Hand-over after the visit to the airfield service company

They keep several regional airports clear of birds, and their own workshops look after the equipment. They want a tracked patrol robot that drives set routes over the grass beside the runways by day and night. It has to scare birds 100 m away with raptor calls, kill the night insects that feed them, and let an operator look ahead, to both sides and overhead. They would take 40 a year.

- Size: store gates and a covered trailer allow 1200 mm long, 900 mm wide and 1300 mm high. The trailer's ramp takes 160 kg.
- Ground: 3 km/h, wet slopes of 15 degrees, turns on the spot, and 50 mm pavement edges. Mean ground pressure at most 12 kPa, or the grass ruts.
- Power: 48 V, 8 hours on a charge at a mean 220 W with stops, recharged within 3 hours. It parks itself at their dock, which has two sprung contacts 166 mm apart, 153 mm above ground, and lines up to 10 mm.
- Calls: aimed anywhere within 300 degrees in 15 seconds. The elevation, level to 45 degrees, changes only with the season.
- Weather: -20 to 50 °C, rain and dust to IP54.
- Safety: an emergency stop to ISO 13850 for everything that moves or is live outside. Two people must be able to push a dead robot off the strip.
- Service: a worn track is changed on site with the equipment left on top.

Price: parts and labour must stay under 24,000 euros a robot, and special tooling for the whole product under 5,000 euros.

On our side: we are a sheet-metal and machining shop with two fitters for this job. There is no money for moulds.

The designer's answer:

**What the grass asks of the tracks**

My mass budget is 127 kg, but the pieces add up to about 150 kg, so I load everything with 150 kg, or 1472 N.

Ground pressure sets the track. Three road wheels a side, 239 mm apart, keep 478 mm of a 150 mm wide track on the ground. That gives 1472 N / (2 x 0.478 x 0.15 m²) = 10.3 kPa. A 100 mm track would give 15.4 kPa and rut the grass.

Climbing 15 degrees takes 381 N, and wet grass perhaps 15% of the weight, 221 N. At the cords' radius of 86 mm that is 26 N m a side. Turning on the spot is harder. With a friction of 0.7, the resisting moment is 0.7 x 1472 x 0.478 / 4 = 123 N m. Over 604 mm between tracks that is 204 N, with 110 N of rolling drag on top, so 27 N m. Turning on the slope adds 190 N and makes it 43 N m.

A 600 W servo of 1.9 N m through a 25:1 planetary reducer gives about 43 N m rated and 100 N m peak, and the reducer is rated at 70 and 140. At 3000 rpm the track runs 1.08 m/s. The spring brake holds 4 x 25 = 100 N m a side, and the slope needs 16.

Rigidly mounted wheels would be cheaper, but they would shake the sensors and lift off over pavement edges. I hang the rear and middle wheels on trailing arms, and the front wheel on a bogie with a fourth wheel whose track run stands 55 mm up, to meet a 50 mm edge. Tension springs press them down. I estimate that the arms reach their upper buffers at 710, 620 and 640 N, together 2.7 times a side's weight. There are no dampers; the rubber has to do that work.

The sprocket sits at the rear, where the track runs 42 mm clear of the ground. Nine gaps at 60 mm pitch make 540 mm, the cords' circumference. Over their middle 44 mm the gaps have no floor, so the 32 mm lugs push soil through. The ring on the hull side has a bore of 116 mm, so the 66 mm bearing housing reaches inside the sprocket, and the outer bearing's middle lies only 26.5 mm from the track's. At peak torque the track's two runs pull with 100 / 0.086 = 1163 N, plus an estimated 330 N of tension in each. That is 1.8 kN, which bends the 25 mm shaft with 48 N m, or 31 MPa. The torque adds 33 MPa of shear, together 65; even tripled at keyway and shoulder, that is half the fatigue strength of tempered 42CrMo4, some 400 MPa.

**Sharing 900 mm of gate**

Each side takes 15 mm of gap, 150 of track, 3 to the side plate, 4 of plate and 10 of screw heads. With a hull of 424 mm that makes 788 mm. The side plate holds the outer ends of the suspension posts, which would otherwise be cantilevers.

The hull is two 10 mm aluminium walls, joined by square bars and a folded belly. A welded tub would need machining after welding to line up the posts and drive housings; flat walls are cut and drilled first. Pockets from both faces leave a 3 mm web. The battery, 350 x 300 x 168 mm, lies low between the walls. Its 2400 Wh need no larger case: even at 200 Wh a litre the cells fill only 12 of its 17.6 litres.

The computer and the payload sit in and on a deck above the tracks, on a pedestal with four legs. The lidar stands under the deck's front and looks back between the legs. On a mast it would see better, but it would compete with the horn for height. The legs and its own supports hide some sectors. A depth camera and two ultrasonic sensors watch the ground in front.

**Calling, looking and killing insects**

I buy the horn complete, as a 150 W hailing loudspeaker, because a moulded horn of our own would break the tooling limit. A stepper and a self-locking 50:1 worm turn it at 30 degrees a second, through 170 degrees each way. A slip ring would give full turns, but a loop of cable is cheaper and still covers 340 degrees. Elevation is set by hand with a clamp knob, which saves a drive.

Someone will push the horn. 300 N at its tilt axis, 0.29 m above the pan bearing, makes 87 N m. On the crossed rollers' 66 mm circle that is 2.6 kN, against a static rating of 22.3 kN. Pushed at the rim of its mouth, 0.18 m to the side, it would load the worm with 54 N m against the 17 it is rated for; that remains a weak spot until a slipping clutch or a stronger reducer goes in.

The camera does need endless turning, so it gets a capsule slip ring. It stands near the front edge of the deck, clear of the horn. Two satellite antennas, 877 mm apart on masts, give position and heading.

The insect lamp is a 15 W ultraviolet tube inside a 4 kV grid. Its 40 rods leave gaps of 15 mm. Moths will bridge them; small midges may fly through. A hand would reach the grid through the lamp's open sides, so a cage of sintered nylon stands round it, 38 mm off, with upright slots of 8 mm. Three screws hold the cage to the cap, and it lifts off when the tube is changed.

**What forty a year pays for**

Covers, pedestal and deck are 2.5 mm aluminium, laser-cut, folded, welded and powder-coated. Most folds get an inside radius of 3 mm, and welded shells vary by millimetres, so I leave 1.5 mm a side at the hull and 3 mm at the deck, and take it up with peeled shims. Wheels are turned from acetal bar, with a 35 mm groove for the track's 32 mm lugs. The posts that carry arms and springs are turned from C45 and zinc-plated, like the axles. Lamp and camera shells are sintered from nylon powder: they are hollow shapes with bosses, and moulds would break the tooling limit.

**Putting it together, and getting back in**

The hull comes first, then drives, arms, wheels and sprockets. The arms go on with slack springs; each wheel is jacked up before its lower buffer is screwed on. Battery and power tray follow, then the cover, tracks and side plates, the lidar, the deck with its contents, and last the horn.

The idler swings on the bogie's pivot and is held by a screw jack with a take-up and a recoil spring. With the jack run out it swings back 35 degrees, which I estimate frees 46 mm of track. Six screws release the side plate, and nothing above is touched.

Fuse, main switch and brake releases lie under a tail hatch. All leads to the upper body part at two plugs there. The deck's fan draws in through a filter under a hood and blows out through another over the pedestal. The deck floor is a pan with raised, sealed lips, and the shell comes down over it.

**Against the brief**

- Size: met. 1092 mm over the hood and the deck's front screws, 788 over the side plates' screws, 1177 over the lamp's lifting eye, against 1200, 900 and 1300.
- Mass: about 150 kg by estimate, 23 over my own budget. The ramp takes 160, so the first robot has to be weighed.
- Speed: met, 3.9 km/h against 3.
- Slope and turning: the torque is there, but a turn on the slope uses all of the rated value, and anything harder draws on the peak. Grip to be tested.
- 50 mm edges: to be tested. The lowest point between the tracks is 67 mm up. The side plates outside them reach down to 38 mm, so an edge has to be met head on. Whether the routes allow that is still to be asked of the buyer; if not, the plates must end above 50 mm.
- Ground pressure: met, 10.3 kPa mean against 12.
- Eight hours: 220 W x 8 h = 1760 Wh from 48 V x 50 Ah = 2400 Wh, which leaves 27%. A battery of 40 Ah would leave 8%, and worn to 80% it would last only 1536 / 220 = 7 hours; at the same wear this one gives 0.8 x 2400 / 220 = 8.7 hours. That costs some 4.5 kg and half an hour of charging. To be tested at -20 °C from an 80% charge, as the battery's heater pads draw on it too.
- Recharge: 50 Ah at 20 A is 2.5 hours, which leaves half an hour for the final taper; to be tested.
- Dock: the pads fit while the treads are new. They are 52 x 26 mm, at the contacts' height and spacing, and stay dead off the dock. Lining up to 10 mm leaves 3 mm of their height; the 10 mm treads can wear by more, so the pads must become taller. Parking by itself is to be tested.
- Aiming: met for the drive, 340 degrees in 11.3 seconds against 300 in 15, and 0 to 60 degrees up against 45. With the horn level, the insect lamp stands before the middle of its mouth over 43 degrees to the rear, which leaves 317 clear of it. The lamp's edge and the two masts shade part of the mouth at other angles, so the loudness there is to be tested.
- Calls at 100 m, and insects killed: to be tested.
- Set routes by day and night: not shown yet. The lidar needs no light, but how far the camera sees by its two 1 W lamps has to be tried.
- View: met ahead, to both sides and overhead. Level with the camera, the front mast, 50 mm thick and 200 mm away, would hide 14 degrees straight to the right, so it stands 51 mm further back. There it hides the view from 7 to 21 degrees behind straight right, and the robot has to turn a little to see past it. The horn's rim sweeps 254 mm from its axis and clears the mast by 50. The horn blocks the view behind.
- Temperature and IP54: to be tested. The camera's tilt motor gives only 0.06 N m at the ball, so cold seals are the worry. Their drag at -20 °C has to be measured, and a stronger motor fitted if it comes near that.
- Emergency stop: the circuit opens two contactors, drops the brakes, cuts horn drive, camera motors and grid, and mutes the horn. Conformity is to be assessed. There is a button on each side, so that nobody has to reach across the horn and the lamp. The grid's supply is limited to 10 mA, which can still hurt, so the cage has to keep fingers off; that and whether moths still get in have to be tested.
- Pushing a dead robot: two pull handles free the brakes without power. The push is to be tested.
- Track change: the layout allows it with the equipment on; to be tried.
- Price and tooling: not costed. Both sums are due before release, against 24,000 and 5,000 euros. The bought horn, hand-set elevation, cable loop, folded sheet and printed shells serve them.

The weakest point in service is the battery. To replace it, two plugs are pulled, eight screws come out and the whole upper body is hoisted off; then the power tray and a cross bar have to come out too.

Next, and before its release, the lamp's cage has to be tried with a test finger.

design.py (build123d, millimetres) builds the pieces and their assembly, and ends with product, the parts list, where each made piece names the folder of its shop programs. Its other words: bodies: what moves as one, the first standing still; joins: how the copies of a body hold; joints: a tree, each at 0 in the pose drawn; stops: copies that meet at the end of a range; loops: pins that close a linkage; couples: gears, screws, belts and cables; followers: pushed along until they touch; rolls: how it runs on the floor; springs: their two ends; cables: drawn only; order: each copy with the way it comes from, and how far; show: about six seconds of the product at work; along: threaded on before the wire is fixed; bends: pressed aside as the other moves; yearly: how many are made in a year; spec: the ratings, loads, sizes and flows of such a product; drives: what moves each axis; tools: tool points with their payload. Part 1 of 7:

FILE: design.py
"""Tracked airport bird-control robot: x forward, y to the robot's left, z up."""

import math
from functools import cache

from build123d import *


SIDES = (-1, 1)  # right, left
SHEET = 2.5  # aluminium of the cover, the tail and the deck
BEND = 3  # inside radius on the brake
LEAD = 0.5  # lead-in chamfer
EDGE_BREAK = 0.3  # on the cut edges that a hand meets, before welding and coating: routed on large panels, tumbled on small pieces; it isn't drawn on these

# ---- Standard parts
PITCH = {2.5: 0.45, 3: 0.5, 4: 0.7, 5: 0.8, 6: 1, 8: 1.25, 10: 1.5, 12: 1.75, 16: 2, 20: 1.5}  # M20 is the fine thread of cable glands
CLEAR = {3: 3.4, 4: 4.5, 5: 5.5, 6: 6.6, 8: 9, 10: 11}
CAP_HEAD = {3: (5.5, 2.5), 4: (7, 3), 5: (8.5, 4), 6: (10, 5), 8: (13, 6), 10: (16, 8)}  # ISO 4762: head, key
BUTTON_HEAD = {3: (5.7, 1.65, 2), 4: (7.6, 2.2, 2.5), 5: (9.5, 2.75, 3), 6: (10.5, 3.3, 4), 8: (14, 4.4, 5)}  # ISO 7380: head, height, key
SUNK_HEAD = 2.24  # ISO 10642: head over thread
PAN_HEAD = {2.2: (4, 1.8), 2.9: (5.5, 2.4), 3.5: (6.7, 2.9)}  # tapping screws: head, height
NUT = {3: (5.5, 2.4), 6: (10, 5.2), 8: (13, 6.8)}  # ISO 4032: flats, height
HEX_HEAD = {8: 5.3}  # ISO 4017: height
WASHER = {4: (4.3, 9, 0.8), 8: (8.4, 16, 1.6)}  # ISO 7089
WHEEL_BEARING = (15, 35, 11)  # 6202-2RS
DRIVE_BEARING = (25, 52, 15)  # 6205-2RS
CLINCH = {3: (4.2, 6.3, 1.5), 4: (5.4, 7.9, 2)}  # self-clinching nuts: hole, body, height
CLINCH_HOLE, STANDOFF_D = CLINCH[4][0], 4.2  # for M4 nuts and M3 standoffs
BONDED_SEAL = {5: (5.7, 10, 1), 6: (6.7, 11, 1), 8: (8.7, 16, 1), 10: (10.7, 18, 1.5)}  # under the screws that pass the hull's walls or a roof
KEY = (8, 7, 32)  # DIN 6885 A
CLIP_GROOVE = (13.4, 1.1)  # DIN 471 on a shank of 14
KEY_SEAT, KEY_TOP, HUB_KEYWAY = 8.5, 15.8, 8.05  # keyway floors from the axis, in shaft and hub; the width in the hub is D10

# ---- Track unit; places are (x, z)
TRACK_Y, TRACK_W = 302, 150
CARCASS, TREAD_H, CORD = 14, 10, 3  # the cords lie CORD above the inner face
TRACK_LUGS = 34  # 60 mm pitch, 2040 round at the cords; two tread bars to a lug
LUG_H, LUG_BASE, LUG_TIP, LUG_W = 18, 36, 17, 32
BAR_L, BAR_SHIFT, BAR_MID = 17, 8, 26
SPROCKET, SPROCKET_R = (-339, 149), 83
ROAD_R, IDLER_R, ROLLER_R = 47, 58, 38
ROAD_Z = ROAD_R + CARCASS + TREAD_H
ARM_PIVOTS = ((-64, 191), (175, 191))  # the rear wheel clears the sprocket with its upper buffer squeezed
ARM_WHEEL, ARM_PIN, ARM_ANCHOR = (-134, ROAD_Z - 191), (0, 58), (-153, 25)  # from an arm's pivot
FRONT_PIVOT = (356, 187)
BOGIE_WHEELS = ((-76, ROAD_Z - 187), (5, -61))  # from the front pivot
FINGER, FINGER_ANGLE, FINGER_R = 144, 200, 13  # the bogie's tail, between its stops
# The bogie carries the idler's jack, so the idler swings out as the bogie rises: the track turns the pair with a lever of only 34 mm.
IDLER_AXLE, IDLER_PIN, JACK = (21, 70), (-74, -8), (-90, 31)  # from the front pivot
IDLER_BACK, TAKE_UP = 35, 10  # with the jack run out, the idler frees 46 mm of track; its spring takes up the 9.5 mm that all arms free at their upper stops
RECOIL = 15  # a stone or mud pushes the idler back so far, which frees 18 mm of track; the arms give 9.5 more
JACK_L, JACK_HOLE, JACK_BOSS, JACK_FLAT = 150, 12, (28, 24), 10.5  # the screw rocks in the post's hole; the flat from the post's axis
JACK_SLEEVE, JACK_SPRING = (15, 22, 3), (3, 22, 7, 51, 33)  # shank, flange, its thickness; wire, outside, coils, free, fitted: 300 N, for 330 N in the track
RECOIL_SPRING = (4.5, 28, 8, 91, 74.5)  # caged at 660 N, more than a track's grip in reverse; 1390 N at the end of the recoil
JACK_NUT, JACK_NUT_THREAD = (14, 18, 28, 3), 16  # shank, the spring's guide, flange, its thickness
PIN_FLAT, RECOIL_WASHER = 9, (15, 28, 2.5)  # the idler pin's flats from its axis; the spring's seat, ISO 7089
GUIDE_PIN, NUT_FLAT = (3, 22), 5.7  # it crosses a flat on the nut, which so slides without turning
ROLLERS = ((-256, 262), (97, 284))
ARM_SWING, BOGIE_SWING, OVERTRAVEL = 10, 9, 0.6  # the side plate's slots run on past the buffers
STOP_FOOT, STOP_RING, ARM_STOPS_AT, BOGIE_STOPS_AT = (30, 4), (16, 32, 12), (105, 130), (134, 140)  # buffers on the hull; the lower and the upper one along the arm
WHEEL_HALF, GROOVE_HALF, WHEEL_RIM, WHEEL_DISH, WHEEL_BORE = 46, 17.5, 8, 12, 26
ROAD_HUB_R, IDLER_HUB_R, ROLLER_HUB_R = 18, 26, ROLLER_R - LUG_H - 1  # floors of the lugs' groove; the recoil spring swings in the grooves of the bogie's wheels
WHEEL_SEAT = WHEEL_HALF - WHEEL_DISH - WHEEL_BEARING[2]
SEAT_O_RING, SEAT_GROOVE = (35, 1.5), (37.3, 2.1)  # squeezed 23%, it keeps the outer ring from creeping when the warm acetal lets go
SEAT_GROOVE_Z = WHEEL_SEAT + WHEEL_BEARING[2] / 2
IDLER_HOLES, IDLER_HOLE_R, IDLER_HOLE = 6, 38, 18
AXLE_COLLAR, AXLE_FLATS, AXLE_STUB, END_PLAY = 19, 12, 14, 0.2
AXLE_NUT, AXLE_PITCH, AXLE_SPACER = (15, 22, 6), 1, (15.1, 21)  # thread, flats, height. The nuts clamp cheeks, spacers and inner rings into a rigid fork
AXLE_GROOVE, CLIP_Z = (14.3, 1.1), WHEEL_HALF - WHEEL_DISH + END_PLAY  # DIN 471 outside each bearing of a return roller
ARM_T, ARM_IN, IDLER_ARM_IN = 6, 49, 57  # plates' inner faces from the track's middle
BUSH = (20, 23, 30, 1.5)  # bore, outside, flange, flange thickness
POST_SPACER = (20.3, 30)  # acetal, between the idler fork and the side plate
POST_COLLAR, POST_D, SPRING_PIN_D, IDLER_PIN_D, IDLER_JOURNAL = 24, 20, 18, 22, 14
PIN_WASHER, IDLER_PIN_HALF = (6.4, 18, 1.6), IDLER_ARM_IN + ARM_T + END_PLAY  # ISO 7093; the idler's pin swivels between two of them
POST_FOOT, AXLE_CUP, SOCKET_FLOOR, SOCKET_HOLE = (44, 30, 26.5), (24, 12), 4, 10.2  # across the base, across the neck, high; across, high
POST_GROOVE, PIN_GROOVE, HOOK_W, TWIN_SPRING_Y = 17, 16, 9, 30  # seats of the springs' hooks; the bogie has a spring on each side of the jack
BRACE, BRACE_SCREWS, ARM_BRACE, BOGIE_BRACE = (40, 12), 26, 100, 115  # flat bar between an arm's cheeks, and its places from the pivots
# Wire, outside, open-wound coils, stretch as fitted. With the track's pull, the rear, middle and front wheel leave their lower stops at 305, 275 and 155 N,
# their shares of the robot's weight, and reach the upper ones at 710, 620 and 640 N, which takes 2.5 g and more
REAR_SPRING, MIDDLE_SPRING, BOGIE_SPRING = (8, 42, 9, 8), (8, 42, 11, 6.8), (4.5, 34, 7, 9.2)
PLATE_Y, PLATE_T, SLOT_W = TRACK_Y + TRACK_W / 2 + 3, 4, 22  # the track passes behind the plate
PLATE_ROUNDS = ((-335, 146, 72), (-212, 68, 30), (283, 63, 25), (355, 128, 24), (411, 236, 24), (400, 262, 22), (97, 272, 30), (-250, 259, 25))

# ---- Track drive
TEETH, TOOTH_R, TOOTH_HALF, DISC_T = 9, 73, 36, 10
TOOTH_INSERT, INSERT_PILOT = (10, 14), (9, 18)  # a flush steel insert in each end of a tooth takes the screw's clamp, and spreads 150 N of drive over 140 mm2 of acetal
GAP, GAP_ROOT_R, GAP_KNEE_R = ((63, 14), (77.5, 14.7), (95, 22.6)), 8.2, 10  # half a gap: it follows the lug's flank at its root, and is relieved where its tip swings in
STAR_RELIEF = (66.5, 44)  # radius and width of a groove in the star's bore: it takes the floor out of each gap, so the lugs push soil on into the open hub
MUD_WINDOW = (43, 76, 22)  # beside each gap, in disc and ring: from radius, to radius, wide
RING_BORE, HUB_PILOT, HUB_FLANGE, HUB_FLANGE_T, HUB_SCREW_R, HUB_Y = 116, 42, 76, 10, 29, TRACK_Y - 5
HOUSING_D, HOUSING_PILOT, HOUSING_FLANGE, HOUSING_FLANGE_T = 66, 70, 126, 10
HOUSING_O_RING, O_RING_GROOVE = (112, 3), (4, 2.3)  # round the screws, squeezed 23%
HOUSING_Y, OUTER_BEARING_Y, SHAFT_Y, SHAFT_COLLAR = (197, TRACK_Y - 10), TRACK_Y - 34, (154, TRACK_Y + 45), 30
DRIVE_SEAL, DRIVE_KEYS_Y = (35, 52, 7), (174, TRACK_Y + 22)
REDUCER_SQUARE, REDUCER_BOLT_R, REDUCER_AXIS, REDUCER_NOSE, DRIVE_RATIO = 90, 50, 120, 75, 25  # 120 rpm, 1.08 m/s at the cords
SERVO_SQUARE, SERVO_PILOT, SERVO_BOLT_R, SERVO_SHAFT = 80, 70, 45, 19
SERVO_L, BRAKE_L, ENCODER_L = 115, 38, 26
RELEASE_R, RELEASE_LEAN, RELEASE_Z = 53.5, 22, (4, 28)  # the hand release of each brake, leaning inboard: cable stop and lever along the brake

# ---- Hull
HULL_HALF, WALL_T, WALL_TOP, BELLY_T = 212, 10, 320, 3
WALL_IN, WALL_MID = HULL_HALF - WALL_T, HULL_HALF - WALL_T / 2
WALL_CHAMFER, POCKET_DEPTH, POCKET_R = 2, 3.5, 12  # the cover's lead-in; pockets in both faces, between the posts
WALL_POCKETS = ((-241, 141, 54, 90), (-133, 206, 74, 168), (-5, 197, 66, 186), (93, 217, 106, 94), (109, 140, 74, 36), (178, 122, 60, 52), (224, 250, 40, 80), (291, 203, 70, 174))  # x, z, long, high
DRAINS, DRAIN_HOLE = ((-390, 0), (285, 0)), 12
TAIL_X, KEEL_Z, KEEL_END, BOW_X, BOW_Z, BOW_TOP = -418, 78, 301, 419, 169, 300  # the walls' edges
WALL_TAIL = ((-300, WALL_TOP), (TAIL_X, 232))
KEEL_SCREWS_X, BOW_SCREWS, BOW_SCREW_Z, TAIL_SCREWS_Z = (-380, -160, 60, 270), (0.17, 0.55, 0.88), 190, (110, 160, 205)
TIE, TIE_HOLE_Y = 16, 165
LOW_TIES_X, HIGH_TIES_X, HIGH_TIE_Z, SERVICE_TIE = (-40, 240), (-200, 170), 285, (-322, 218)
BATTERY = (350, 300, 168)
BATTERY_X, BATTERY_Z = sum(LOW_TIES_X) / 2 + 15, KEEL_Z + TIE + 4
RESISTOR_AT, RESISTOR_HOLES = 0.72, (56, 50)  # along the bow's slope; hole spacing
CONTACT_BLOCK, CONTACT_Z, CONTACT_PAD, CONTACT_Y, CONTACT_SCREWS = (260, 58, 14), 153, (52, 26, 10), 83, (240, 36)
PAD_SCREW_X, LUG_AT, LUG_BARREL = 19, 4.5, (9.5, 6, 16)  # behind a contact: screws, terminal, and the lug's barrel from it, across and long
PAD_THREAD = 6.4
TAIL_SEAM_X, TAIL_LEDGE, TAIL_TIP, TAIL_LIP = -218, (-290, 339), (-452, 222), 18
UPSTAND, LEDGE_SEAL = (-262, 12), (-271, 10)  # the ledge turns up behind the raked plate, which stands on a foam strip: x and height; x and width
TAIL_SHELF, TAIL_SEAL = (-438, 224), (13, 14)  # the tail panel folds back against a foam strip under the cover: its edge; up the slope from the tip, and width
STRIP_T = 6  # of both foam strips; the sheets' edges sink a third into them
SEAM_FLAP, SEAM_FLAP_AT = (54, 28, 2), (-232, 335)  # rubber behind the seam of tail cover and cover
TAIL_COVER_SCREWS = ((-227, 295), (-339, 240))  # inside the track's loop: a long key reaches them over the side plate's edge, between two lugs
HATCH, HATCH_T, HATCH_OPENING, HATCH_SWING = (300, 160), 4, (256, 116), 156  # open, it leans on the pedestal by its handle
GASKET, GASKET_W, GASKET_T, HATCH_GAP = (270, 130), 7, 5, 3.5  # EPDM sponge, ASTM D1056 2A0 (14 kPa at most), squeezed 30%: 45 N at the latch
HINGE_X, HINGE_AXIS, HINGE_W, HINGE_SCREW_AT = 125, (82.5, 12), 24, (7, 7.5)  # axis: up the slope and out from it; screws: from a hinge's middle and axis
LATCH_Y, LATCH_BODY, LATCH_CAM = -19, 18, (45, 19, 4)  # quarter-turn latch

# ---- Cover and pedestal
COVER_PLAY, TAIL_PLAY = 1.5, 0.5  # a side: the welded cover's width holds to 3 mm, the folded tail cover's to 0.6
COVER_IN, TAIL_IN = HULL_HALF + COVER_PLAY, HULL_HALF + TAIL_PLAY
COVER_SHIM = (6.6, 14, COVER_PLAY - 0.1)  # peeled to gauge and stuck inside each screw's hole
COVER_HALF, TAIL_HALF, COVER_FOOT = COVER_IN + SHEET, TAIL_IN + SHEET, 298
RAIL, RAIL_X = (590, 13, 4), 95  # welded inside each side, over the hull's walls
RAIL_GASKET, RAIL_GAP = (590, 12, 6), 4  # foam, stuck to the rail only and squeezed 33%: the upper body lifts off dry
COVER_SCREWS = tuple((x, 305) for x in (-70, 30, 170, 300))  # a long key reaches them under the track's top run, and the upper body lifts off as one, by slings through the pedestal
DECK_Z, SILL_Z, SILL_FLANGE = 550, 449, 16
PEDESTAL_FRONT, WINDOW_X, WINDOW_HALF = 178, (-104, 108), 174
RAKE_FOOT, RAKE_TOP = (-275, 340), (-177, DECK_Z)
PAD, PAD_X, LOOM_X, LOOM_HOLE = (28, COVER_IN - WINDOW_HALF - SHEET - 0.1, 10), (-157, 125), (-127, 155), 24  # in each leg: the deck's screw, and the way for cables
NOSE_TOP, NOSE_LEAN, BONNET_SLOPE = (461, 346), 11, 0.25
NOSE_OUTLINE = ((100, 0), (COVER_IN, -25), (COVER_IN, -73), (74, -137))  # y, down the plate
NOSE_WINDOW, NOSE_WINDOW_AT, NOSE_SCREWS = (46, 84), -53, ((62, -11), (158, -24), (203, -64))
SILL_SCREWS, BONNET_SCREWS = ((-137, 140), (156, 140)), ((55, 24), (270, 24))  # x, y
CARRIER_T, PANE_T, NOSE_SENSOR_SCREWS = 5, 2, 72
CHIN_WINDOW = (44, 24)
LIDAR_X, PLINTH, PLINTH_R, PLINTH_Z = 351, (142, 172), 12, (345, 441)
PLINTH_SEAM = -45  # welded and ground
PLINTH_CAP_T, SEAT_T, SEAT_SCREWS, CROWN_T = 6, 15, (110, 130), 4
LIDAR_D, LIDAR_H, LIDAR_SCREWS = 100, 80, 64
PILLAR_W, PILLAR_FOOT, PILLAR_T, PILLAR_SCREWS_Z = 24, 44, 10, (476, 517)
SEAT_Z = PLINTH_Z[1] + SEAT_T

# ---- Deck
DECK_HALF, DECK_TOP, REAR_TOP, STEP_X = 268, 620, 726, (-70, -114)
DECK_PLAN = ((526, 150), (434, DECK_HALF), (-407, DECK_HALF), (-513, 187))
DECK_FRONT, DECK_REAR, DECK_CORNER = DECK_PLAN[0][0], DECK_PLAN[-1][0], 6
FLOOR_LIP, DECK_SCREW_Z, DECK_SCREWS_X, DECK_SCREW_Y = 30, DECK_Z + 10, (-285, 272), 128
DECK_PLAY, FLOOR_LEAD, DECK_REST = 3, (7, 10), (40, 18, 4)  # a side, round the floor, for a welded shell that holds to 3 mm; four lips lean in at the top, and rests in the shell land on them
DECK_SEAL, DECK_SHIM = (DECK_Z + 17, 10, 5), (40, 9, DECK_PLAY - 0.1)  # round all eight lips, above the screws and the door's foot: z, high, thick; peeled to gauge
CORNER_BEAD = ((1, 3.2), (6.8, 1.2))  # seam sealant in the slit between two lips, up to the top of the seal: in from the corner, and half its width there
EXHAUST_X = 30  # the fan's air leaves through a filter in the floor, sheltered by the pedestal
BEAM, BEAMS_X = (30, 20, 2), (-15, 285)
BEAM_HALF = DECK_HALF - SHEET - 1
DOOR_TOP, DOOR_LENGTHS = 691, (239, 74)  # the service door on the right: along its top, from the deck's rear corner forward and backward
DOOR_FOOT = 566
DOOR_SCREWS = (((23, 683), (233, 683), (274, 586)), ((-34, 683), (-66, 586)))  # from that corner, and z
DOOR_FRAME, DOOR_SEAL, DOOR_SEAL_T, DOOR_PROUD, FRAME_FOOT = (10, -16), (-2, -14), 1.5, 1, DECK_SEAL[0] + DECK_SEAL[1]  # edges, outward from the opening; the foam is squeezed 33%
HOOD_HALF, HOOD = 65, ((DECK_REAR, 717), (-564, 717), (-564, 617), (-550, 580))
FAN, FILTER_T, FAN_SCREWS, FAN_Z = (80, 25), 5, 71.5, 660
TAPE = (140, 48, 0.5)
STOP_AT, RIGHT_STOP_AT, START_AT, BUTTON_HOLE = (-158, 227), (-240, -227), (-158, -227), 22.3  # 22 mm control devices, IEC 60947-5-1
MASTS, MAST_D, MAST_WALL, MAST_TOP = ((370, -200), (-410, 200)), 50, 2, 1160  # the front one leaves the camera's view straight to the right free; its plate just clears a beam
MAST_FOOT, MAST_FOOT_T, MAST_SCREW_R, MAST_SPIGOT = 78, 5, 32, 20
MAST_PLATE, MAST_HOLE = (134, 6), 20  # under the deck, welded to the skirts: a mast bears being pushed by hand
MAST_HEAD, MAST_CONE_H, MAST_HEAD_H, MAST_HEAD_T, GNSS_D, GNSS_H = 90, 21, 44, 13, 65, 24
ADAPTER, ADAPTER_FLATS, ADAPTER_SEAT = (3, 8), 22, 27  # collar and thread of the M20 to M16 reducer, so that the 16 mm TNC plug passes the head
RODS_AT, ROD_D, ROD_H = ((-472, -168), (-472, 168)), 20, 264
WHIP_AT, WHIP_H = (-538, 28), 104
WHIP_LEAD_AT, WHIP_LEAD_HOLE = (52, 694), 8  # y, z under the hood
HORN_GLAND_AT, LAMP_GLAND_AT = (112, -163), (-482, 0)
TRAY_X, TRAY_HALF, TRAY_POST, TRAY_POSTS = (-480, -20), 170, 15, (430, 310)
TRAY_Z = DECK_Z + 2 * SHEET + TRAY_POST
BOARD, BOARD_CORNER, BOARD_HOLES, BOARD_AT, BOARD_POST = (110, 80, 1.6), 3, (100, 70), (-245, 5), 7.5
BOARD_PLUGS = {"supply": (-34, 31), "stop": (6, 31), "computer": (30, 31), "lamp": (-30, -31), "fan": (-10, -31), "button": (10, -31), "amplifier": (30, -31)}
# Electronic units with two screw ears each: length, width, height, x, y
HULL_UNITS = {"Right servo drive": (150, 90, 40, -90, -125), "Left servo drive": (150, 90, 40, -90, 125), "Contactor": (56, 50, 58, 85, 110),
              "Distribution block": (100, 40, 34, 85, 30), "Safety relay": (90, 45, 50, 75, -110), "Charge relay": (56, 44, 40, -90, 0),
              "Second contactor": (56, 50, 58, 85, -35), "Precharge relay": (56, 36, 26, -90, -50)}
DECK_UNITS = {"Computer": (140, 120, 56, -385, -80), "Amplifier": (140, 100, 50, -385, 90), "Converter 24 V": (110, 70, 38, -228, 120),
              "Router": (100, 70, 28, -228, -115), "Converter 12 V": (74, 66, 30, -102, 120), "Satellite receiver": (80, 56, 24, -102, -122),
              "Pan driver": (86, 50, 22, -110, 35), "Ethernet switch": (80, 56, 24, -110, -43), "Stop relay": (90, 36, 30, -385, 10)}
SERVICE_UNITS = {"Main fuse": (70, 30, 28, -43, 0), "Main switch body": (56, 56, 30, 49, 0),  # under the hatch, x across the robot and y to the rear
                 "Right loom socket": (30, 30, 32, -122, 0), "Left loom socket": (30, 30, 32, 122, 0)}
SERVICE_PLATE_Y, LOOM_PLUG, LOOM_NOSE = (-30, 56), (26, 36), (18, 10)
BREAKER, BREAKERS_AT = (30, 16, 26), ((49, 42), (85, 42))  # the deck's and the charging pads'
RELEASES_AT, RELEASE_END = ((-82, 42), (-48, 42)), -16  # pull handles of the right and the left brake, and where their cables leave
EAR, EAR_T = 14, 3
STUD, STUD_PITCH, STUD_Z = (14, 12), 28, 14  # their covered terminals

# ---- Horn pan
PAN_X, PAN_POSE, PAN_RANGE = 109, -90, 170
DRUM_D, DRUM_H, DRUM_TOP_T, PAN_BASE_T = 186, 55, 10, 6
DRUM_SCREW_R, PAN_BASE_D, PAN_CUTOUT = 87, 164, 140
PAN_BEARING, PAN_BEARING_SCREWS, PAN_SEAL = (35, 95, 15), (22.5, 41.5), (60, 72, 8)  # crossed rollers
PAN_BEARING_Z = DRUM_H - DRUM_TOP_T - PAN_BEARING[2]
PAN_NECK, PAN_FLANGE, PAN_FLANGE_Z, PAN_FLANGE_SCREW_R = 80, 124, (57, 64, 74), 50
PAN_PLATE_D, PAN_PLATE_T = 178, 8
WORM_BOX, WORM_OFFSET, WORM_BORE, PAN_RATIO = (80, 97, 58), 30, 14, 50
WORM_SCREWS, READER_AT, READER_SCREWS = ((-26, -30), (26, -30), (-26, 48), (26, 48)), (33, 0), ((37, -14), (37, 14))
READER_LEAD_AT = (0, -60)
STEPPER, STEPPER_SCREWS = (56, 56), 47.14  # NEMA 23
PAN_KEY, DOG, DOG_T = (5, 5, 25), ((0, 0, 28), (66, 0, 4)), 6  # the dog's hub and tip
STOP_R, BUFFER = 68, (12, 23)  # it meets the buffer a degree past the range
YOKE_Z = PAN_FLANGE_Z[2] + PAN_PLATE_T
YOKE_HALF, YOKE_T, YOKE_FOOT_W, YOKE_ARM_W, YOKE_WAIST, YOKE_SCREWS = 192, 6, 98, 72, (50, 63), (72, 134)
GUSSET, GUSSET_X = (36, 44, 4), 34

# ---- Horn: z along its axis from the pivot, x to its left, y up
TILT_Z, TILT_POSE, TILT_RANGE = 946, 45, (0, 60)
MOUTH, MOUTH_Z, MOUTH_T, MOUTH_CORNER = (360, 347), 104, 6, 28
RIM_HOLES, RIM_BOSS = (324, 311), (9, 18)
HORN_WALL, HORN_RIB, HORN_DRAFT = 3.2, 2, 1
FLARE = ((-71, 214, 214, 106), (-30, 252, 248, 104), (35, 310, 296, 66), (MOUTH_Z, 346, 333, 44))  # z, width, height, corner
HORN_TAIL = FLARE[0][0]
BACK_R, BACK_RIM, BACK_DEPTH = 118, 17, 35
DRIVER_SEAT, CHAMBER_R, BACK_SCREW_R = -34, (63, 61), 96
PIVOT_PAD, PIVOT_PAD_Z, PIVOT_BOSS, PIVOT_HOLE, WASHER_T = (168, 80, 58), 6, 56, 8.2, 1
SIDE_RIB, SIDE_RIB_X = ((-112, -2), (-76, -2), (-112, 31)), 150
HORN_HALF = YOKE_HALF - YOKE_T - 0.8 * WASHER_T  # the rubber washers are squeezed
HORN_DRAIN = (0, -112, -64)  # the lowest point of the raised horn
GLAND_BOSS, GLAND_BOSS_D, GLAND_THREAD = (155, 97, 12), 28, 9
DOME_R, DOME_H, DOME_Z, DOME_SKIRT, DOME_SCREWS, DOME_SEAT = 88, 75, 25, -8, 74, 66
THROAT, THROAT_FOOT_T, DRIVER, DRIVER_SCREW_R = (18, 27, 58), 4, (116, 56), 38
STOP_PIN, STOP_PIN_R, STOP_RIB = (6, 16), 20, 2.8  # two pins a side, each between two ribs of the boss
KNOB_D, KNOB_H = 50, 30
PIVOT_INSERT = (9.7, 12.7)  # across and long

# ---- Insect lamp: z from the rear deck
LAMP_X, LAMP_POST_R, LAMP_POST_D = -310, 134, 10
LAMP_BASE, LAMP_BASE_T, SOCKET_D, SOCKET_H = (118, 144), 6, 18, 22
LAMP_RING_R, LAMP_RING_GAP, LAMP_MOAT = 172, 24, 4  # a doubler on the deck, round the base, in two halves: rain runs out between them, where the lead's gland stands
LAMP_DRAIN, SOCKET_DRAIN, POST_SPIGOT = (14, 3), 3, 8  # under the base's rim in each quarter; from each socket; the posts stand on the deck itself
BRIM_Z, BRIM_R, BRIM_H, CAP_R, CAP_TOP, CAP_WALL, CAP_FLOOR_T = 293, 150, 33, 130, 412, 3, 5
GRID_R, GRID_INNER_R, GRID_Z, GRID_RODS, ROD_WIRE, RING_WIRE = 111, 94, (31, 272), 20, 2.5, 3
HANGERS, HANGER_L = 4, 34
INSULATOR, INSULATOR_WELL = (8, 14, 19), (10, 7, 30)  # stem, body and sheds, ribs; the nut's well: across, floor and rim from the brim
SHEDS_Z, RIBS_Z = (-16.5, -12), (14, 21, 28)  # 2 thick. Creepage from each pole to the nylon is 31 mm below and 65 above, and twice that and more between the poles
INSULATOR_BOSS, INDICATOR, INDICATOR_AT = 4, (8, 12), (52, -14)  # under the cap's floor; a red pilot lamp there shows that the grid is live
CAP_GASKET, CAP_GASKET_GAP, CAP_VENT_AT = (283, 294, 3), 2, (-100, 52)  # foam under a ledge in the brim, squeezed 33%; a membrane vent in the floor
TUBE_D, TUBE_Z = 28, (52, 255)
LAMP_LEAD_AT = (-93, -93)
CAGE_WALL, CAGE_Z, CAGE_SLOTS, CAGE_SLOT, CAGE_ROWS = 3, (4, 322), 76, (8, 66), (9, 80, 151, 222)  # from the base up round the brim; slots in a row, their width and height, and where the rows begin
CAGE_SCREWS, CAGE_SCREW_Z = (20, 200, 290), 24  # angles of three of the cap's screw bosses, as the rear mast stands before the fourth; height from the brim
LAMP_UNITS = {"Lamp driver": (90, 40, 28, 0, 45), "High-voltage module": (80, 46, 36, 0, -45)}

# ---- Ball camera: z from the front deck
CAMERA_X, CAMERA_POSE, CAMERA_TILT = 421, -63, (-15, 90)
CAMERA_R, CAMERA_Z, FOOT_R, FOOT_H, SKIN = 61, 120, 63, 17, 2.5
BALL_HALF, FORK_HALF, CHEEK_Y, CHEEK_Z, SLOT_Z = 36.5, 37.5, 42, 55, 58
LENS_D, LED_D, LED_ANGLE = 42, 22, 42
CHEEK_SCREWS = ((54, 73), (126, 73), (54, CAMERA_Z), (126, CAMERA_Z))  # angle from ahead, z
CAMERA_BEARING, TILT_BEARING = (20, 32, 7), (12, 21, 5)  # 6804 and 6801
PLATFORM_Z, PLATFORM_T, PLATFORM_HUB, CAMERA_BEARINGS_Z = 19, 4, 38, (19, 30)
MODULE, WHEEL_TEETH, PINION_TEETH, BACKLASH, GEAR_Z, GEAR_T = 0.8, 90, 20, 0.08, 12.5, 5
GEAR_CENTRES = MODULE * (WHEEL_TEETH + PINION_TEETH) / 2
CAN, PAN_CAN_L, CAN_OFFSET, CAN_EARS = (28, 19), 28, 8, 35
PULLEYS, BELT_Y, BELT_W, TILT_MOTOR = (16, 48), 46.5, 6, (42.5, 48.7)  # GT2 teeth; motor's y and z
BELT_SETTING, CHEEK_LAP = 4, 3.5  # slots of the tilt motor's bracket; the land on which each cheek cover is bedded
FACE_SEAL, FACE_SEAL_Z = (111, 117, 5.8), 13.5  # pressed into the foot; its lip runs under the platform, with 0.17 N m of drag
PLATFORM_O_RING, PLATFORM_GROOVE = (114, 2), 2.6  # between platform and body, squeezed 25%, fitted with silicone grease
BODY_RIM_Z = FOOT_H + 0.6
RING_LEAD, RING_LEAD_ANGLE, RING_LEAD_ROUNDS = 2.2, 20, (0.3, 1)  # the body's mouth leads that ring in, to ISO 3601-2: long, to the axis, radii at rim and bore
V_RING, V_RING_SEAT = (11.6, 18.5, 5), (21, 3.5)  # stretched onto each trunnion, in a recess of the ball; its lip runs on the cheek
HEATER, DESICCANT = (30, 36, 0.5), (24, 30, 8)  # a foil ring on the lens window; a cartridge on the zoom block
HOME_SWITCH, HOME_MAGNET, PAN_HOME_R, TILT_HOME = (5, 8), (4, 5), 29, (14, -24)  # across and long; each axis passes its magnet looking ahead and level


# ================================================================ Helpers

UP = (Align.CENTER, Align.CENTER, Align.MIN)
DOWN = (Align.CENTER, Align.CENTER, Align.MAX)
CUT = Mode.SUBTRACT


def plus(a, b):
    return tuple(p + q for p, q in zip(a, b))


def polar(r, angle):
    return r * math.cos(math.radians(angle)), r * math.sin(math.radians(angle))


def ring(r, count, start=0):
    return [polar(r, start + 360 * k / count) for k in range(count)]


def corners(a, b):
    return [(i * a / 2, j * b / 2) for i in SIDES for j in SIDES]


def bearing_of(point):
    return math.degrees(math.atan2(point[1], point[0]))


def facing(point, way):
    return Location(Plane(point, z_dir=way))


def outward(side, at, y):
    """On an axis across the robot through (x, z), looking away from the middle."""
    return Location(Plane((at[0], side * y, at[1]), x_dir=(1, 0, 0), z_dir=(0, side, 0)))


def inward(side, at, y):
    return outward(side, at, y) * Rot(180, 0, 0)


def upright(side, at, y, thickness):
    """For a plate drawn in (x, z), whose inner face lies y from the middle."""
    return Location(Plane((at[0], y + thickness if side > 0 else -y, at[1]), x_dir=(1, 0, 0), z_dir=(0, -1, 0)))


def half_section(*points):
    """The (r, z) outline of a round piece."""
    return Face(Wire.make_polygon([(r, 0, z) for r, z in points]))


def stepped(*steps):
    """Half section of a shaft from (diameter, from z, to z) steps, with a lead-in at both ends."""
    line = [p for d, a, b in steps for p in ((d / 2, a), (d / 2, b))]
    (r0, z0), (r1, z1) = line[0], line[-1]
    return half_section((0, z0), (r0 - LEAD, z0), (r0, z0 + LEAD), *line[1:-1], (r1, z1 - LEAD), (r1 - LEAD, z1), (0, z1))


def tube(bore, outside, length, z=0):
    with BuildPart() as part:
        revolve(half_section((bore / 2, z), (outside / 2, z), (outside / 2, z + length), (bore / 2, z + length)), Axis.Z)
    return part.part


def drilled(d, depth):
    """A flat-ended hole down from the current places."""
    Cylinder(d / 2, depth, align=DOWN, mode=CUT)


def tapped(d, depth):
    """A blind thread down from the current places, with the tap drill's run-out and point."""
    core, floor = (d - PITCH[d]) / 2, -depth - 2 * PITCH[d]
    section = half_section((0, 0), (d / 2, 0), (d / 2, -depth), (core, -depth), (core, floor), (0, floor - 0.6 * core))
    add(Solid.revolve(section, 360, Axis.Z), mode=CUT)


def sunk(d, depth):
    """A clearance hole with the countersink of ISO 10642."""
    head, hole = SUNK_HEAD * d / 2 + 0.1, CLEAR[d] / 2
    add(Solid.revolve(half_section((0, 0), (head, 0), (hole, hole - head), (hole, -depth), (0, -depth)), 360, Axis.Z), mode=CUT)


def around(*circles):
    """The outline that a taut band takes round circles (x, y, r), given anticlockwise."""
    ways = [bearing_of((b[0] - a[0], b[1] - a[1])) - math.degrees(math.acos((a[2] - b[2]) / math.dist(a[:2], b[:2])))
            for a, b in zip(circles, circles[1:] + circles[:1])]
    edges = []
    for k, (circle, after) in enumerate(zip(circles, circles[1:] + circles[:1])):
        start, wrap = ways[k - 1], (ways[k] - ways[k - 1]) % 360
        arc = [plus(circle, polar(circle[2], start + wrap * f)) for f in (0, 0.5, 1)]
        edges += [Edge.make_three_point_arc(*arc), Edge.make_line(arc[2], plus(after, polar(after[2], ways[k])))]
    return Face(Wire(edges))


def both(*points):
    """An outline in space from its left half."""
    return [*points, *[(x, -y, z) for x, y, z in points[::-1]]]


def flipped(points):
    return [(x, -y, z) for x, y, z in points]


def folded(inside, *panels, thickness=SHEET, radius=BEND, on=None):
    """Bent sheet from the outer outlines of its panels. Each is folded from the one before, or from panel on[k]; the metal lies toward inside."""
    faces = [Face(Wire.make_polygon(points)) for points in panels]
    middles = [face.center() for face in faces]
    normals = [f.normal_at() * math.copysign(1, f.normal_at().dot(m - Vector(inside))) for f, m in zip(faces, middles)]
    folds = []
    for child, parent in enumerate(on or range(len(panels) - 1), 1):
        line = Plane(middles[parent], z_dir=normals[parent]).intersect(Plane(middles[child], z_dir=normals[child]))
        ways = [(middles[k] - middles[k].project_to_line(line.direction) - line.position + line.position.project_to_line(line.direction)).normalized() for k in (parent, child)]
        angle, convex = normals[parent].get_angle(normals[child]), ways[1].dot(normals[parent]) < 0
        setback = (radius + thickness * convex) * math.tan(math.radians(angle / 2))
        limits = [Plane(line.position + way * setback, z_dir=way) for way in ways]
        for k, limit in zip((parent, child), limits):
            faces[k] = faces[k].split(limit, Keep.TOP)
        folds.append((parent, child, limits, angle, convex))
    solids = [Solid.extrude(face, -normal * thickness) for face, normal in zip(faces, normals)]
    for parent, child, limits, angle, convex in folds:
        normal, start = normals[parent], limits[0].origin
        along = normal.cross(normals[child]).normalized()
        spans = [[(Vector(v) - start).dot(along) for v in faces[k].vertices() if abs((Vector(v) - limit.origin).dot(limit.z_dir)) < 1e-4] for k, limit in zip((parent, child), limits)]
        a, b = start + along * max(map(min, spans)), start + along * min(map(max, spans))
        section = Face(Wire.make_polygon([a, b, b - normal * thickness, a - normal * thickness]))
        solids.append(Solid.revolve(section, angle, Axis(start + normal * (-radius - thickness if convex else radius), along)))
    return solids[0].fuse(*solids[1:]).clean()


def across(profile, half):
    """Panels of a strip that runs along an (x, z) profile, half wide to each side."""
    return [both((x0, half, z0), (x1, half, z1)) for (x0, z0), (x1, z1) in zip(profile, profile[1:])]


def standing(plan, z0, z1):
    """Upright panels along an (x, y) line."""
    return [[(*a, z0), (*b, z0), (*b, z1), (*a, z1)] for a, b in zip(plan, plan[1:])]


def spur(teeth):
    """Outline of an involute spur gear of 20 degrees, a tooth on +x."""
    pitch = MODULE * teeth / 2
    base, tip, root = pitch * math.cos(math.radians(20)), pitch + MODULE, pitch - 1.25 * MODULE
    involute = lambda r: math.tan(math.acos(base / r)) - math.acos(base / r)
    half = lambda r: math.degrees((math.pi * MODULE / 2 - BACKLASH) / (2 * pitch) + involute(pitch) - involute(max(r, base)))
    edges = []
    for middle in (360 * k / teeth for k in range(teeth)):
        rise, fall = ([polar(r, middle + s * half(r)) for r in (root, pitch, tip)] for s in SIDES)
        edges += [Edge.make_three_point_arc(*rise), Edge.make_line(rise[2], fall[2]), Edge.make_three_point_arc(*fall[::-1]),
                  Edge.make_line(fall[0], polar(root, middle + 360 / teeth - half(root)))]
    return Face(Wire(edges))


# ================================================================ Standard parts

def hex_socket(key, top, depth):
    with BuildSketch(Plane.XY.offset(top)) as socket:
        RegularPolygon(key / 2, 6, major_radius=False)
    extrude(socket.sketch, -depth, mode=CUT)


@cache
def make_cap_screw(d, length):
    head, key = CAP_HEAD[d]
    with BuildPart() as screw:
        revolve(half_section((0, -length), (d / 2, -length), (d / 2, 0), (head / 2, 0), (head / 2, 0.9 * d), (head / 2 - 0.1 * d, d), (0, d)), Axis.Z)
        hex_socket(key, d, 0.55 * d)
    return screw.part


@cache
def make_button_screw(d, length):
    head, high, key = BUTTON_HEAD[d]
    with BuildPart() as screw:
        revolve(half_section((0, -length), (d / 2, -length), (d / 2, 0), (head / 2, 0), (head / 2, 0.15 * high), (0.43 * head, 0.55 * high), (0.62 * key, high), (0, high)), Axis.Z)
        hex_socket(key, high, 0.6 * high)
    return screw.part


@cache
def make_sunk_screw(d, length):
    head = SUNK_HEAD * d / 2
    with BuildPart() as screw:
        revolve(half_section((0, -length), (d / 2, -length), (d / 2, d / 2 - head), (head, 0), (0, 0)), Axis.Z)
        hex_socket(BUTTON_HEAD[d][2], 0, 0.4 * d)
    return screw.part


@cache
def make_tapping_screw(d, length):
    head, high = PAN_HEAD[d]
    with BuildPart() as screw:
        revolve(half_section((0, -length), (0.1 * d, -length), (d / 2, 0.8 * d - length), (d / 2, 0), (head / 2, 0), (head / 2, 0.55 * high), (head / 3, high), (0, high)), Axis.Z)
        with Locations((0, 0, high)):
            for turn in (0, 90):
                Box(head / 2, d / 5, high / 2, rotation=(0, 0, turn), align=DOWN, mode=CUT)
    return screw.part


@cache
def make_hex_bolt(d, length):
    with BuildPart() as bolt:
        with BuildSketch():
            RegularPolygon(NUT[d][0] / 2, 6, major_radius=False)
        extrude(amount=HEX_HEAD[d])
        Cylinder(d / 2, length, align=DOWN)
    return bolt.part


@cache
def make_nut(d, flats=None, high=None):
    with BuildPart() as nut:
        with BuildSketch():
            RegularPolygon((flats or NUT[d][0]) / 2, 6, major_radius=False)
            Circle(d / 2, mode=CUT)
        extrude(amount=high or NUT[d][1])
    return nut.part


def race(size):
    """The diameter at which a ball bearing's rings are drawn apart."""
    return size[0] + 0.32 * (size[1] - size[0])


def make_inner_ring(size):
    return tube(size[0], race(size), size[2])


def make_outer_ring(size):
    return tube(race(size) + 0.1, size[1], size[2])


def make_shaft_seal(size):
    bore, outside, wide = size[0] / 2, size[1] / 2, size[2]
    with BuildPart() as seal:
        revolve(half_section((bore, 0), (bore + 1.5, 0), (bore + 2, wide - 2), (outside - 2, wide - 2), (outside - 2, 0), (outside, 0), (outside, wide), (bore, wide)), Axis.Z)
    return seal.part


def make_circlip(groove, lug, wide, gap, thick):
    """DIN 471, sprung into its groove."""
    inner, across_gap = groove / 2, gap / 2 + 2
    with BuildPart() as clip:
        with BuildSketch() as flat:
            with Locations((0, 0.2 * wide)):
                Circle(inner + 0.8 * wide)
            with Locations(*[(s * across_gap, -0.6 * inner) for s in SIDES]):
                Rectangle(4, inner + lug, align=(Align.CENTER, Align.MAX))
            Circle(inner + lug, mode=Mode.INTERSECT)
            Circle(inner, mode=CUT)
            Rectangle(gap, inner + 2 * lug, align=(Align.CENTER, Align.MAX), mode=CUT)
            fillet(flat.vertices(), 0.15 * wide)
            with Locations(*[(s * across_gap, -math.sqrt((inner + lug - 2) ** 2 - across_gap**2)) for s in SIDES]):
                Circle(1, mode=CUT)
        extrude(amount=thick)
    return clip.part


@cache
def make_clinch_nut(d=4):
    hole, body, high = CLINCH[d]
    with BuildPart() as nut:
        revolve(half_section((d / 2, -0.9), (hole / 2, -0.9), (hole / 2, 0), (body / 2, 0), (body / 2, high), (d / 2, high)), Axis.Z)
    return nut.part


def make_insert(d, hole, length):
    """A threaded insert, without its knurl or outer thread."""
    return tube(d, hole, length, -length)


def make_o_ring(bore, cord):
    with BuildPart() as o_ring:
        Torus((bore + cord) / 2, cord / 2)
    return o_ring.part


def make_roll_pin(d, length):
    """ISO 8752, as driven in."""
    with BuildPart() as pin:
        revolve(stepped((d, 0, length)), Axis.Z)
        Hole(0.3 * d)
        Box(0.8, d, length, align=(Align.CENTER, Align.MIN, Align.MIN), mode=CUT)
    return pin.part


def make_key(size):
    """DIN 6885 A."""
    wide, high, long = size
    with BuildPart() as key:
        with BuildSketch():
            SlotOverall(long, wide)
        extrude(amount=high)
        chamfer(key.edges().filter_by(Plane.XY), 0.3)
    return key.part


def keyway(size):
    """A key's seat in a shaft along z, its floor at the current places."""
    with BuildSketch(Plane.YZ) as seat:
        SlotOverall(size[2], size[0], rotation=90)
    add(Solid.extrude(seat.sketch.face(), (size[1], 0, 0)), mode=CUT)


def make_gland(d, cable):
    with BuildPart() as gland:
        revolve(half_section((0, -8), (d / 2, -8), (d / 2, 0.9 * d), (0.56 * d, 0.9 * d), (0.56 * d, 1.15 * d), (0.4 * d, 1.35 * d), (0, 1.35 * d)), Axis.Z)
        for z, high in ((0, 3), (5, 0.55 * d)):
            with BuildSketch(Plane.XY.offset(z)):
                RegularPolygon(d / 2 + 2, 6, major_radius=False)
            extrude(amount=high)
        Hole(cable / 2 + 0.25)
    return gland.part


def make_elbow_gland(rise):
    """M16 x 1.5, with its outlet toward +x."""
    with BuildPart() as gland:
        with Locations((0, 0, -8)):
            Cylinder(8, rise + 8, align=UP)
        with BuildSketch():
            RegularPolygon(11, 6, major_radius=False)
        extrude(amount=rise - 11)
        with Locations((0, 0, rise)):
            Sphere(10.5)
        with BuildSketch(Plane.YZ):
            with Locations((0, rise)):
                Circle(8.5)
        extrude(amount=30)
        with BuildSketch(Plane.YZ.offset(14)):
            with Locations((0, rise)):
                RegularPolygon(9.5, 6, major_radius=False)
        extrude(amount=12)
        with Locations((0, 0, rise)):
            drilled(11, rise + 8)
            Sphere(7, mode=CUT)
            Cylinder(5, 30, rotation=(0, 90, 0), align=UP, mode=CUT)
    return gland.part


def ears(unit):
    long, _, _, x, y = unit
    return [(x + s * (long + EAR) / 2, y) for s in SIDES]


def unit_seats(units):
    """In a tray: a clinch nut's hole under each ear, and a window under each unit."""
    for unit in units.values():
        with Locations(*ears(unit)):
            Circle(CLINCH_HOLE / 2, mode=CUT)
        with Locations(unit[3:]):
            RectangleRounded(unit[0] - 16, unit[1] - 16, 6, mode=CUT)

def make_unit(unit, fins=False):
    """A cased electronic unit with a screw ear at each end and a keyed socket on top."""
    long, wide, high = unit[:3]
    with BuildPart() as case:
        Box(long, wide, high, align=UP)
        fillet(case.edges().filter_by(Axis.Z), 3)
        Box(long + 2 * EAR, wide / 2, EAR_T, align=UP)
        with Locations(*ears((*unit[:3], 0, 0))):
            Hole(CLEAR[4] / 2)
        with Locations((0, 0, high)):
            Box(0.5 * long, 14, 6, align=DOWN, mode=CUT)
            if fins:
                with Locations(*[(0, s * y) for s in SIDES for y in range(14, int(wide / 2) - 4, 8)]):
                    Box(long, 4, 8, align=DOWN, mode=CUT)
    return case.part


# ================================================================ Track unit

ROAD_WHEELS = [plus(pivot, ARM_WHEEL) for pivot in ARM_PIVOTS] + [plus(FRONT_PIVOT, wheel) for wheel in BOGIE_WHEELS]
IDLER = plus(FRONT_PIVOT, IDLER_AXLE)
PIVOTS = (*ARM_PIVOTS, FRONT_PIVOT)
REAR_ANCHOR = plus(ARM_PIVOTS[0], ARM_ANCHOR)
JACK_POST, JACK_PIN = plus(FRONT_PIVOT, JACK), plus(FRONT_PIVOT, IDLER_PIN)
JACK_ANGLE = bearing_of((JACK[0] - IDLER_PIN[0], JACK[1] - IDLER_PIN[1]))
RECOIL_STROKE = round(math.dist(JACK, polar(math.hypot(*IDLER_PIN), bearing_of(IDLER_PIN) + RECOIL)) - math.dist(JACK, IDLER_PIN), 2)
RECOIL_SEAT = -PIN_FLAT - RECOIL_WASHER[2]  # along the jack, from the idler's pin
POSTS = (*PIVOTS, REAR_ANCHOR, *ROLLERS)  # each is screwed to the hull and to the side plate
POST_ENDS = (HULL_HALF + SOCKET_FLOOR - TRACK_Y, PLATE_Y - TRACK_Y)  # from the track's middle
ROLLER_ENDS = (POST_ENDS[0], POST_ENDS[1] - SOCKET_FLOOR)
AXLE_END = POST_ENDS[1] + PLATE_T
ARM_LIMB, FINGER_LIMB = ((0, 0, 20), (*ARM_WHEEL, 14)), ((0, 0, FINGER_R), (*polar(FINGER, FINGER_ANGLE), FINGER_R))


def buffers(pivot, limb, places, swing):
    """Where the lower and the upper buffer touch the two edges of a limb, at the ends of its swing."""
    (_, _, root), (*tip, end) = limb
    taper = math.asin((root - end) / math.hypot(*tip))
    beside = [(along, side * (root + STOP_RING[1] / 2 - along * math.sin(taper)) / math.cos(taper)) for along, side in zip(places, (1, -1))]
    return [plus(pivot, polar(math.hypot(*p), bearing_of(tip) + bearing_of(p) - turn)) for p, turn in zip(beside, (0, swing))]


ARM_STOPS = [*[at for pivot in ARM_PIVOTS for at in buffers(pivot, ARM_LIMB, ARM_STOPS_AT, ARM_SWING)], *buffers(FRONT_PIVOT, FINGER_LIMB, BOGIE_STOPS_AT, BOGIE_SWING)]


def track_loop(grow):
    wheels = [(SPROCKET, SPROCKET_R), *[(ROAD_WHEELS[k], ROAD_R) for k in (0, 2, 3)], (IDLER, IDLER_R), *[(at, ROLLER_R) for at in ROLLERS[::-1]]]
    return around(*[(*at, r + grow) for at, r in wheels])


def make_track():
    cords = track_loop(CORD).outer_wire()
    start = cords.param_at_point((SPROCKET[0] - SPROCKET_R - CORD, SPROCKET[1], 0))
    stations = []
    for k in range(2 * TRACK_LUGS):
        u = (start + k / (2 * TRACK_LUGS)) % 1
        stations.append(Location(Plane(cords.position_at(u), x_dir=cords.tangent_at(u), z_dir=cords.tangent_at(u).cross(Vector(0, 0, 1)))))
    edge, step = TRACK_W / 2, BAR_MID + BAR_SHIFT
    flank = [(0, -edge), (0, -step), (BAR_SHIFT, -BAR_MID), (BAR_SHIFT, BAR_MID), (0, step), (0, edge)]
    with BuildPart() as bar:
        for z, long in ((CARCASS - CORD - 5, BAR_L + 4), (CARCASS - CORD + TREAD_H, BAR_L - 3)):
            with BuildSketch(Plane.XY.offset(z)):
                Polygon(*[(x + (long - BAR_SHIFT) / 2, y) for x, y in flank], *[(x - (long + BAR_SHIFT) / 2, y) for x, y in flank[::-1]], align=None)
        loft(ruled=True)
    with BuildPart() as lug:
        with BuildSketch(Plane.XZ):
            Polygon((-LUG_BASE / 2, 0), (-LUG_TIP / 2, -CORD - LUG_H), (LUG_TIP / 2, -CORD - LUG_H), (LUG_BASE / 2, 0), align=None)
        extrude(amount=LUG_W / 2, both=True)
    with BuildPart() as track:
        extrude(track_loop(CARCASS) - track_loop(0), TRACK_W / 2, both=True)
        with Locations(*stations):
            add(bar.part)
        with Locations(*stations[::2]):
            add(lug.part)
        split(bisect_by=Plane.XZ, keep=Keep.BOTTOM)  # pressed flat on the ground
    return track.part


def arc_slot(pivot, pin, back, ahead, d=WHEEL_BEARING[0], wide=SLOT_W, mode=CUT):
    """The slot in which a pin can swing about its pivot, so far back (anticlockwise) and ahead."""
    radius, at = math.hypot(*pin), bearing_of(pin)
    spare = math.degrees((wide - d) / 2 / radius)
    SlotArc(Edge.make_three_point_arc(*[plus(pivot, polar(radius, at + a)) for a in (back - spare, (back - ahead) / 2, spare - ahead)]), wide, mode=mode)


def make_side_plate():
    with BuildPart() as plate:
        with BuildSketch():
            add(around(*PLATE_ROUNDS))
            with Locations(*POSTS):
                Circle(CLEAR[10] / 2, mode=CUT)
            for pivot in ARM_PIVOTS:
                arc_slot(pivot, ARM_WHEEL, OVERTRAVEL, ARM_SWING + OVERTRAVEL)
            arc_slot(FRONT_PIVOT, BOGIE_WHEELS[0], OVERTRAVEL, BOGIE_SWING + OVERTRAVEL)
            arc_slot(FRONT_PIVOT, BOGIE_WHEELS[1], 2, 26)
            arc_slot(FRONT_PIVOT, IDLER_AXLE, IDLER_BACK + OVERTRAVEL, 41)
        extrude(amount=PLATE_T)
    return plate.part


def twin_wheel(radius, hub):
    """Two treads with a groove for the track's lugs between them, and a bearing seat in each dished side."""
    seat, dish = (WHEEL_BEARING[1] - 0.08) / 2, WHEEL_HALF - WHEEL_DISH
    near, far = (SEAT_GROOVE_Z + s * SEAT_GROOVE[1] / 2 for s in SIDES)
    groove = [(seat, near), (SEAT_GROOVE[0] / 2, near), (SEAT_GROOVE[0] / 2, far), (seat, far)]
    half = [(WHEEL_BORE / 2, WHEEL_SEAT), (seat, WHEEL_SEAT), *groove, (seat, dish - LEAD), (seat + LEAD, dish), (radius - WHEEL_RIM, dish), (radius - WHEEL_RIM, WHEEL_HALF),
            (radius - 2, WHEEL_HALF), (radius, WHEEL_HALF - 2), (radius, GROOVE_HALF), (hub, GROOVE_HALF)]
    return half_section(*half, *[(r, -z) for r, z in half[::-1]])


def make_road_wheel():
    with BuildPart() as wheel:
        revolve(twin_wheel(ROAD_R, ROAD_HUB_R), Axis.Z)
    return wheel.part


def make_return_roller():
    with BuildPart() as roller:
        revolve(twin_wheel(ROLLER_R, ROLLER_HUB_R), Axis.Z)
    return roller.part


def make_idler():
    with BuildPart() as idler:
        revolve(twin_wheel(IDLER_R, IDLER_HUB_R), Axis.Z)
        with PolarLocations(IDLER_HOLE_R, IDLER_HOLES):
            Hole(IDLER_HOLE / 2)
    return idler.part


def axle_section(start, end):
    collar, journal = WHEEL_SEAT - END_PLAY, WHEEL_BEARING[0] - 0.02
    groove, near, far = AXLE_GROOVE[0], CLIP_Z + 1 - AXLE_GROOVE[1], CLIP_Z + 1
    return stepped((journal, start, -far), (groove, -far, -near), (journal, -near, -collar), (AXLE_COLLAR, -collar, collar), (journal, collar, near), (groove, near, far), (journal, far, end))


def end_threads(start, end, d, depth):
    with Locations(Pos(0, 0, end), Pos(0, 0, start) * Rot(180, 0, 0)):
        tapped(d, depth)


def flatted_axle(shoulder):
    """Both ends are threaded for the nuts, over their flats."""
    start, journal = -shoulder - AXLE_STUB, WHEEL_BEARING[0] - 0.02
    with BuildPart() as axle:
        revolve(stepped((journal, start, -WHEEL_SEAT), (AXLE_COLLAR, -WHEEL_SEAT, WHEEL_SEAT), (journal, WHEEL_SEAT, AXLE_END)), Axis.Z)
        with Locations(*[(0, j * AXLE_FLATS, k * (shoulder - 1 + AXLE_END / 2)) for j in SIDES for k in SIDES]):
            Box(AXLE_COLLAR, AXLE_FLATS, AXLE_END, mode=CUT)
        with Locations((0, 0, AXLE_END)):
            tapped(6, 10)  # for a puller
    return axle.part


BEARING_FACE = WHEEL_HALF - WHEEL_DISH


def make_axle_spacer():
    return tube(*AXLE_SPACER, ARM_IN - BEARING_FACE)


def make_idler_spacer():
    return tube(*AXLE_SPACER, IDLER_ARM_IN - BEARING_FACE)


def make_post_spacer():
    return tube(*POST_SPACER, POST_ENDS[1] - IDLER_PIN_HALF)


def make_wheel_axle():
    return flatted_axle(ARM_IN)


def make_idler_axle():
    return flatted_axle(IDLER_ARM_IN)


def make_roller_axle():
    with BuildPart() as axle:
        revolve(axle_section(*ROLLER_ENDS), Axis.Z)
        end_threads(*ROLLER_ENDS, 10, 23)
    return axle.part


def socket(bore, high, *outside):
    """Half section of a seat for the end of a post, with the screw's hole in its floor."""
    return half_section((SOCKET_HOLE / 2, 0), *outside, (bore / 2 + LEAD, high), (bore / 2, high - LEAD), (bore / 2, SOCKET_FLOOR), (SOCKET_HOLE / 2, SOCKET_FLOOR))


def make_axle_cup():
    """Spreads the clamp of a roller axle's screw over the aluminium."""
    r, high = AXLE_CUP[0] / 2, AXLE_CUP[1]
    with BuildPart() as cup:
        revolve(socket(WHEEL_BEARING[0] + 0.05, high, (r, 0), (r, high - LEAD), (r - LEAD, high)), Axis.Z)
    return cup.part


def make_post_foot():
    """Holds a post square to the hull, also while the side plate is off."""
    base, neck, high = POST_FOOT
    with BuildPart() as foot:
        revolve(socket(POST_D, high, (base / 2, 0), (base / 2, SOCKET_FLOOR), (neck / 2, high / 2), (neck / 2, high - LEAD), (neck / 2 - LEAD, high)), Axis.Z)
    return foot.part


STOP_L = TRACK_Y - ARM_IN - HULL_HALF
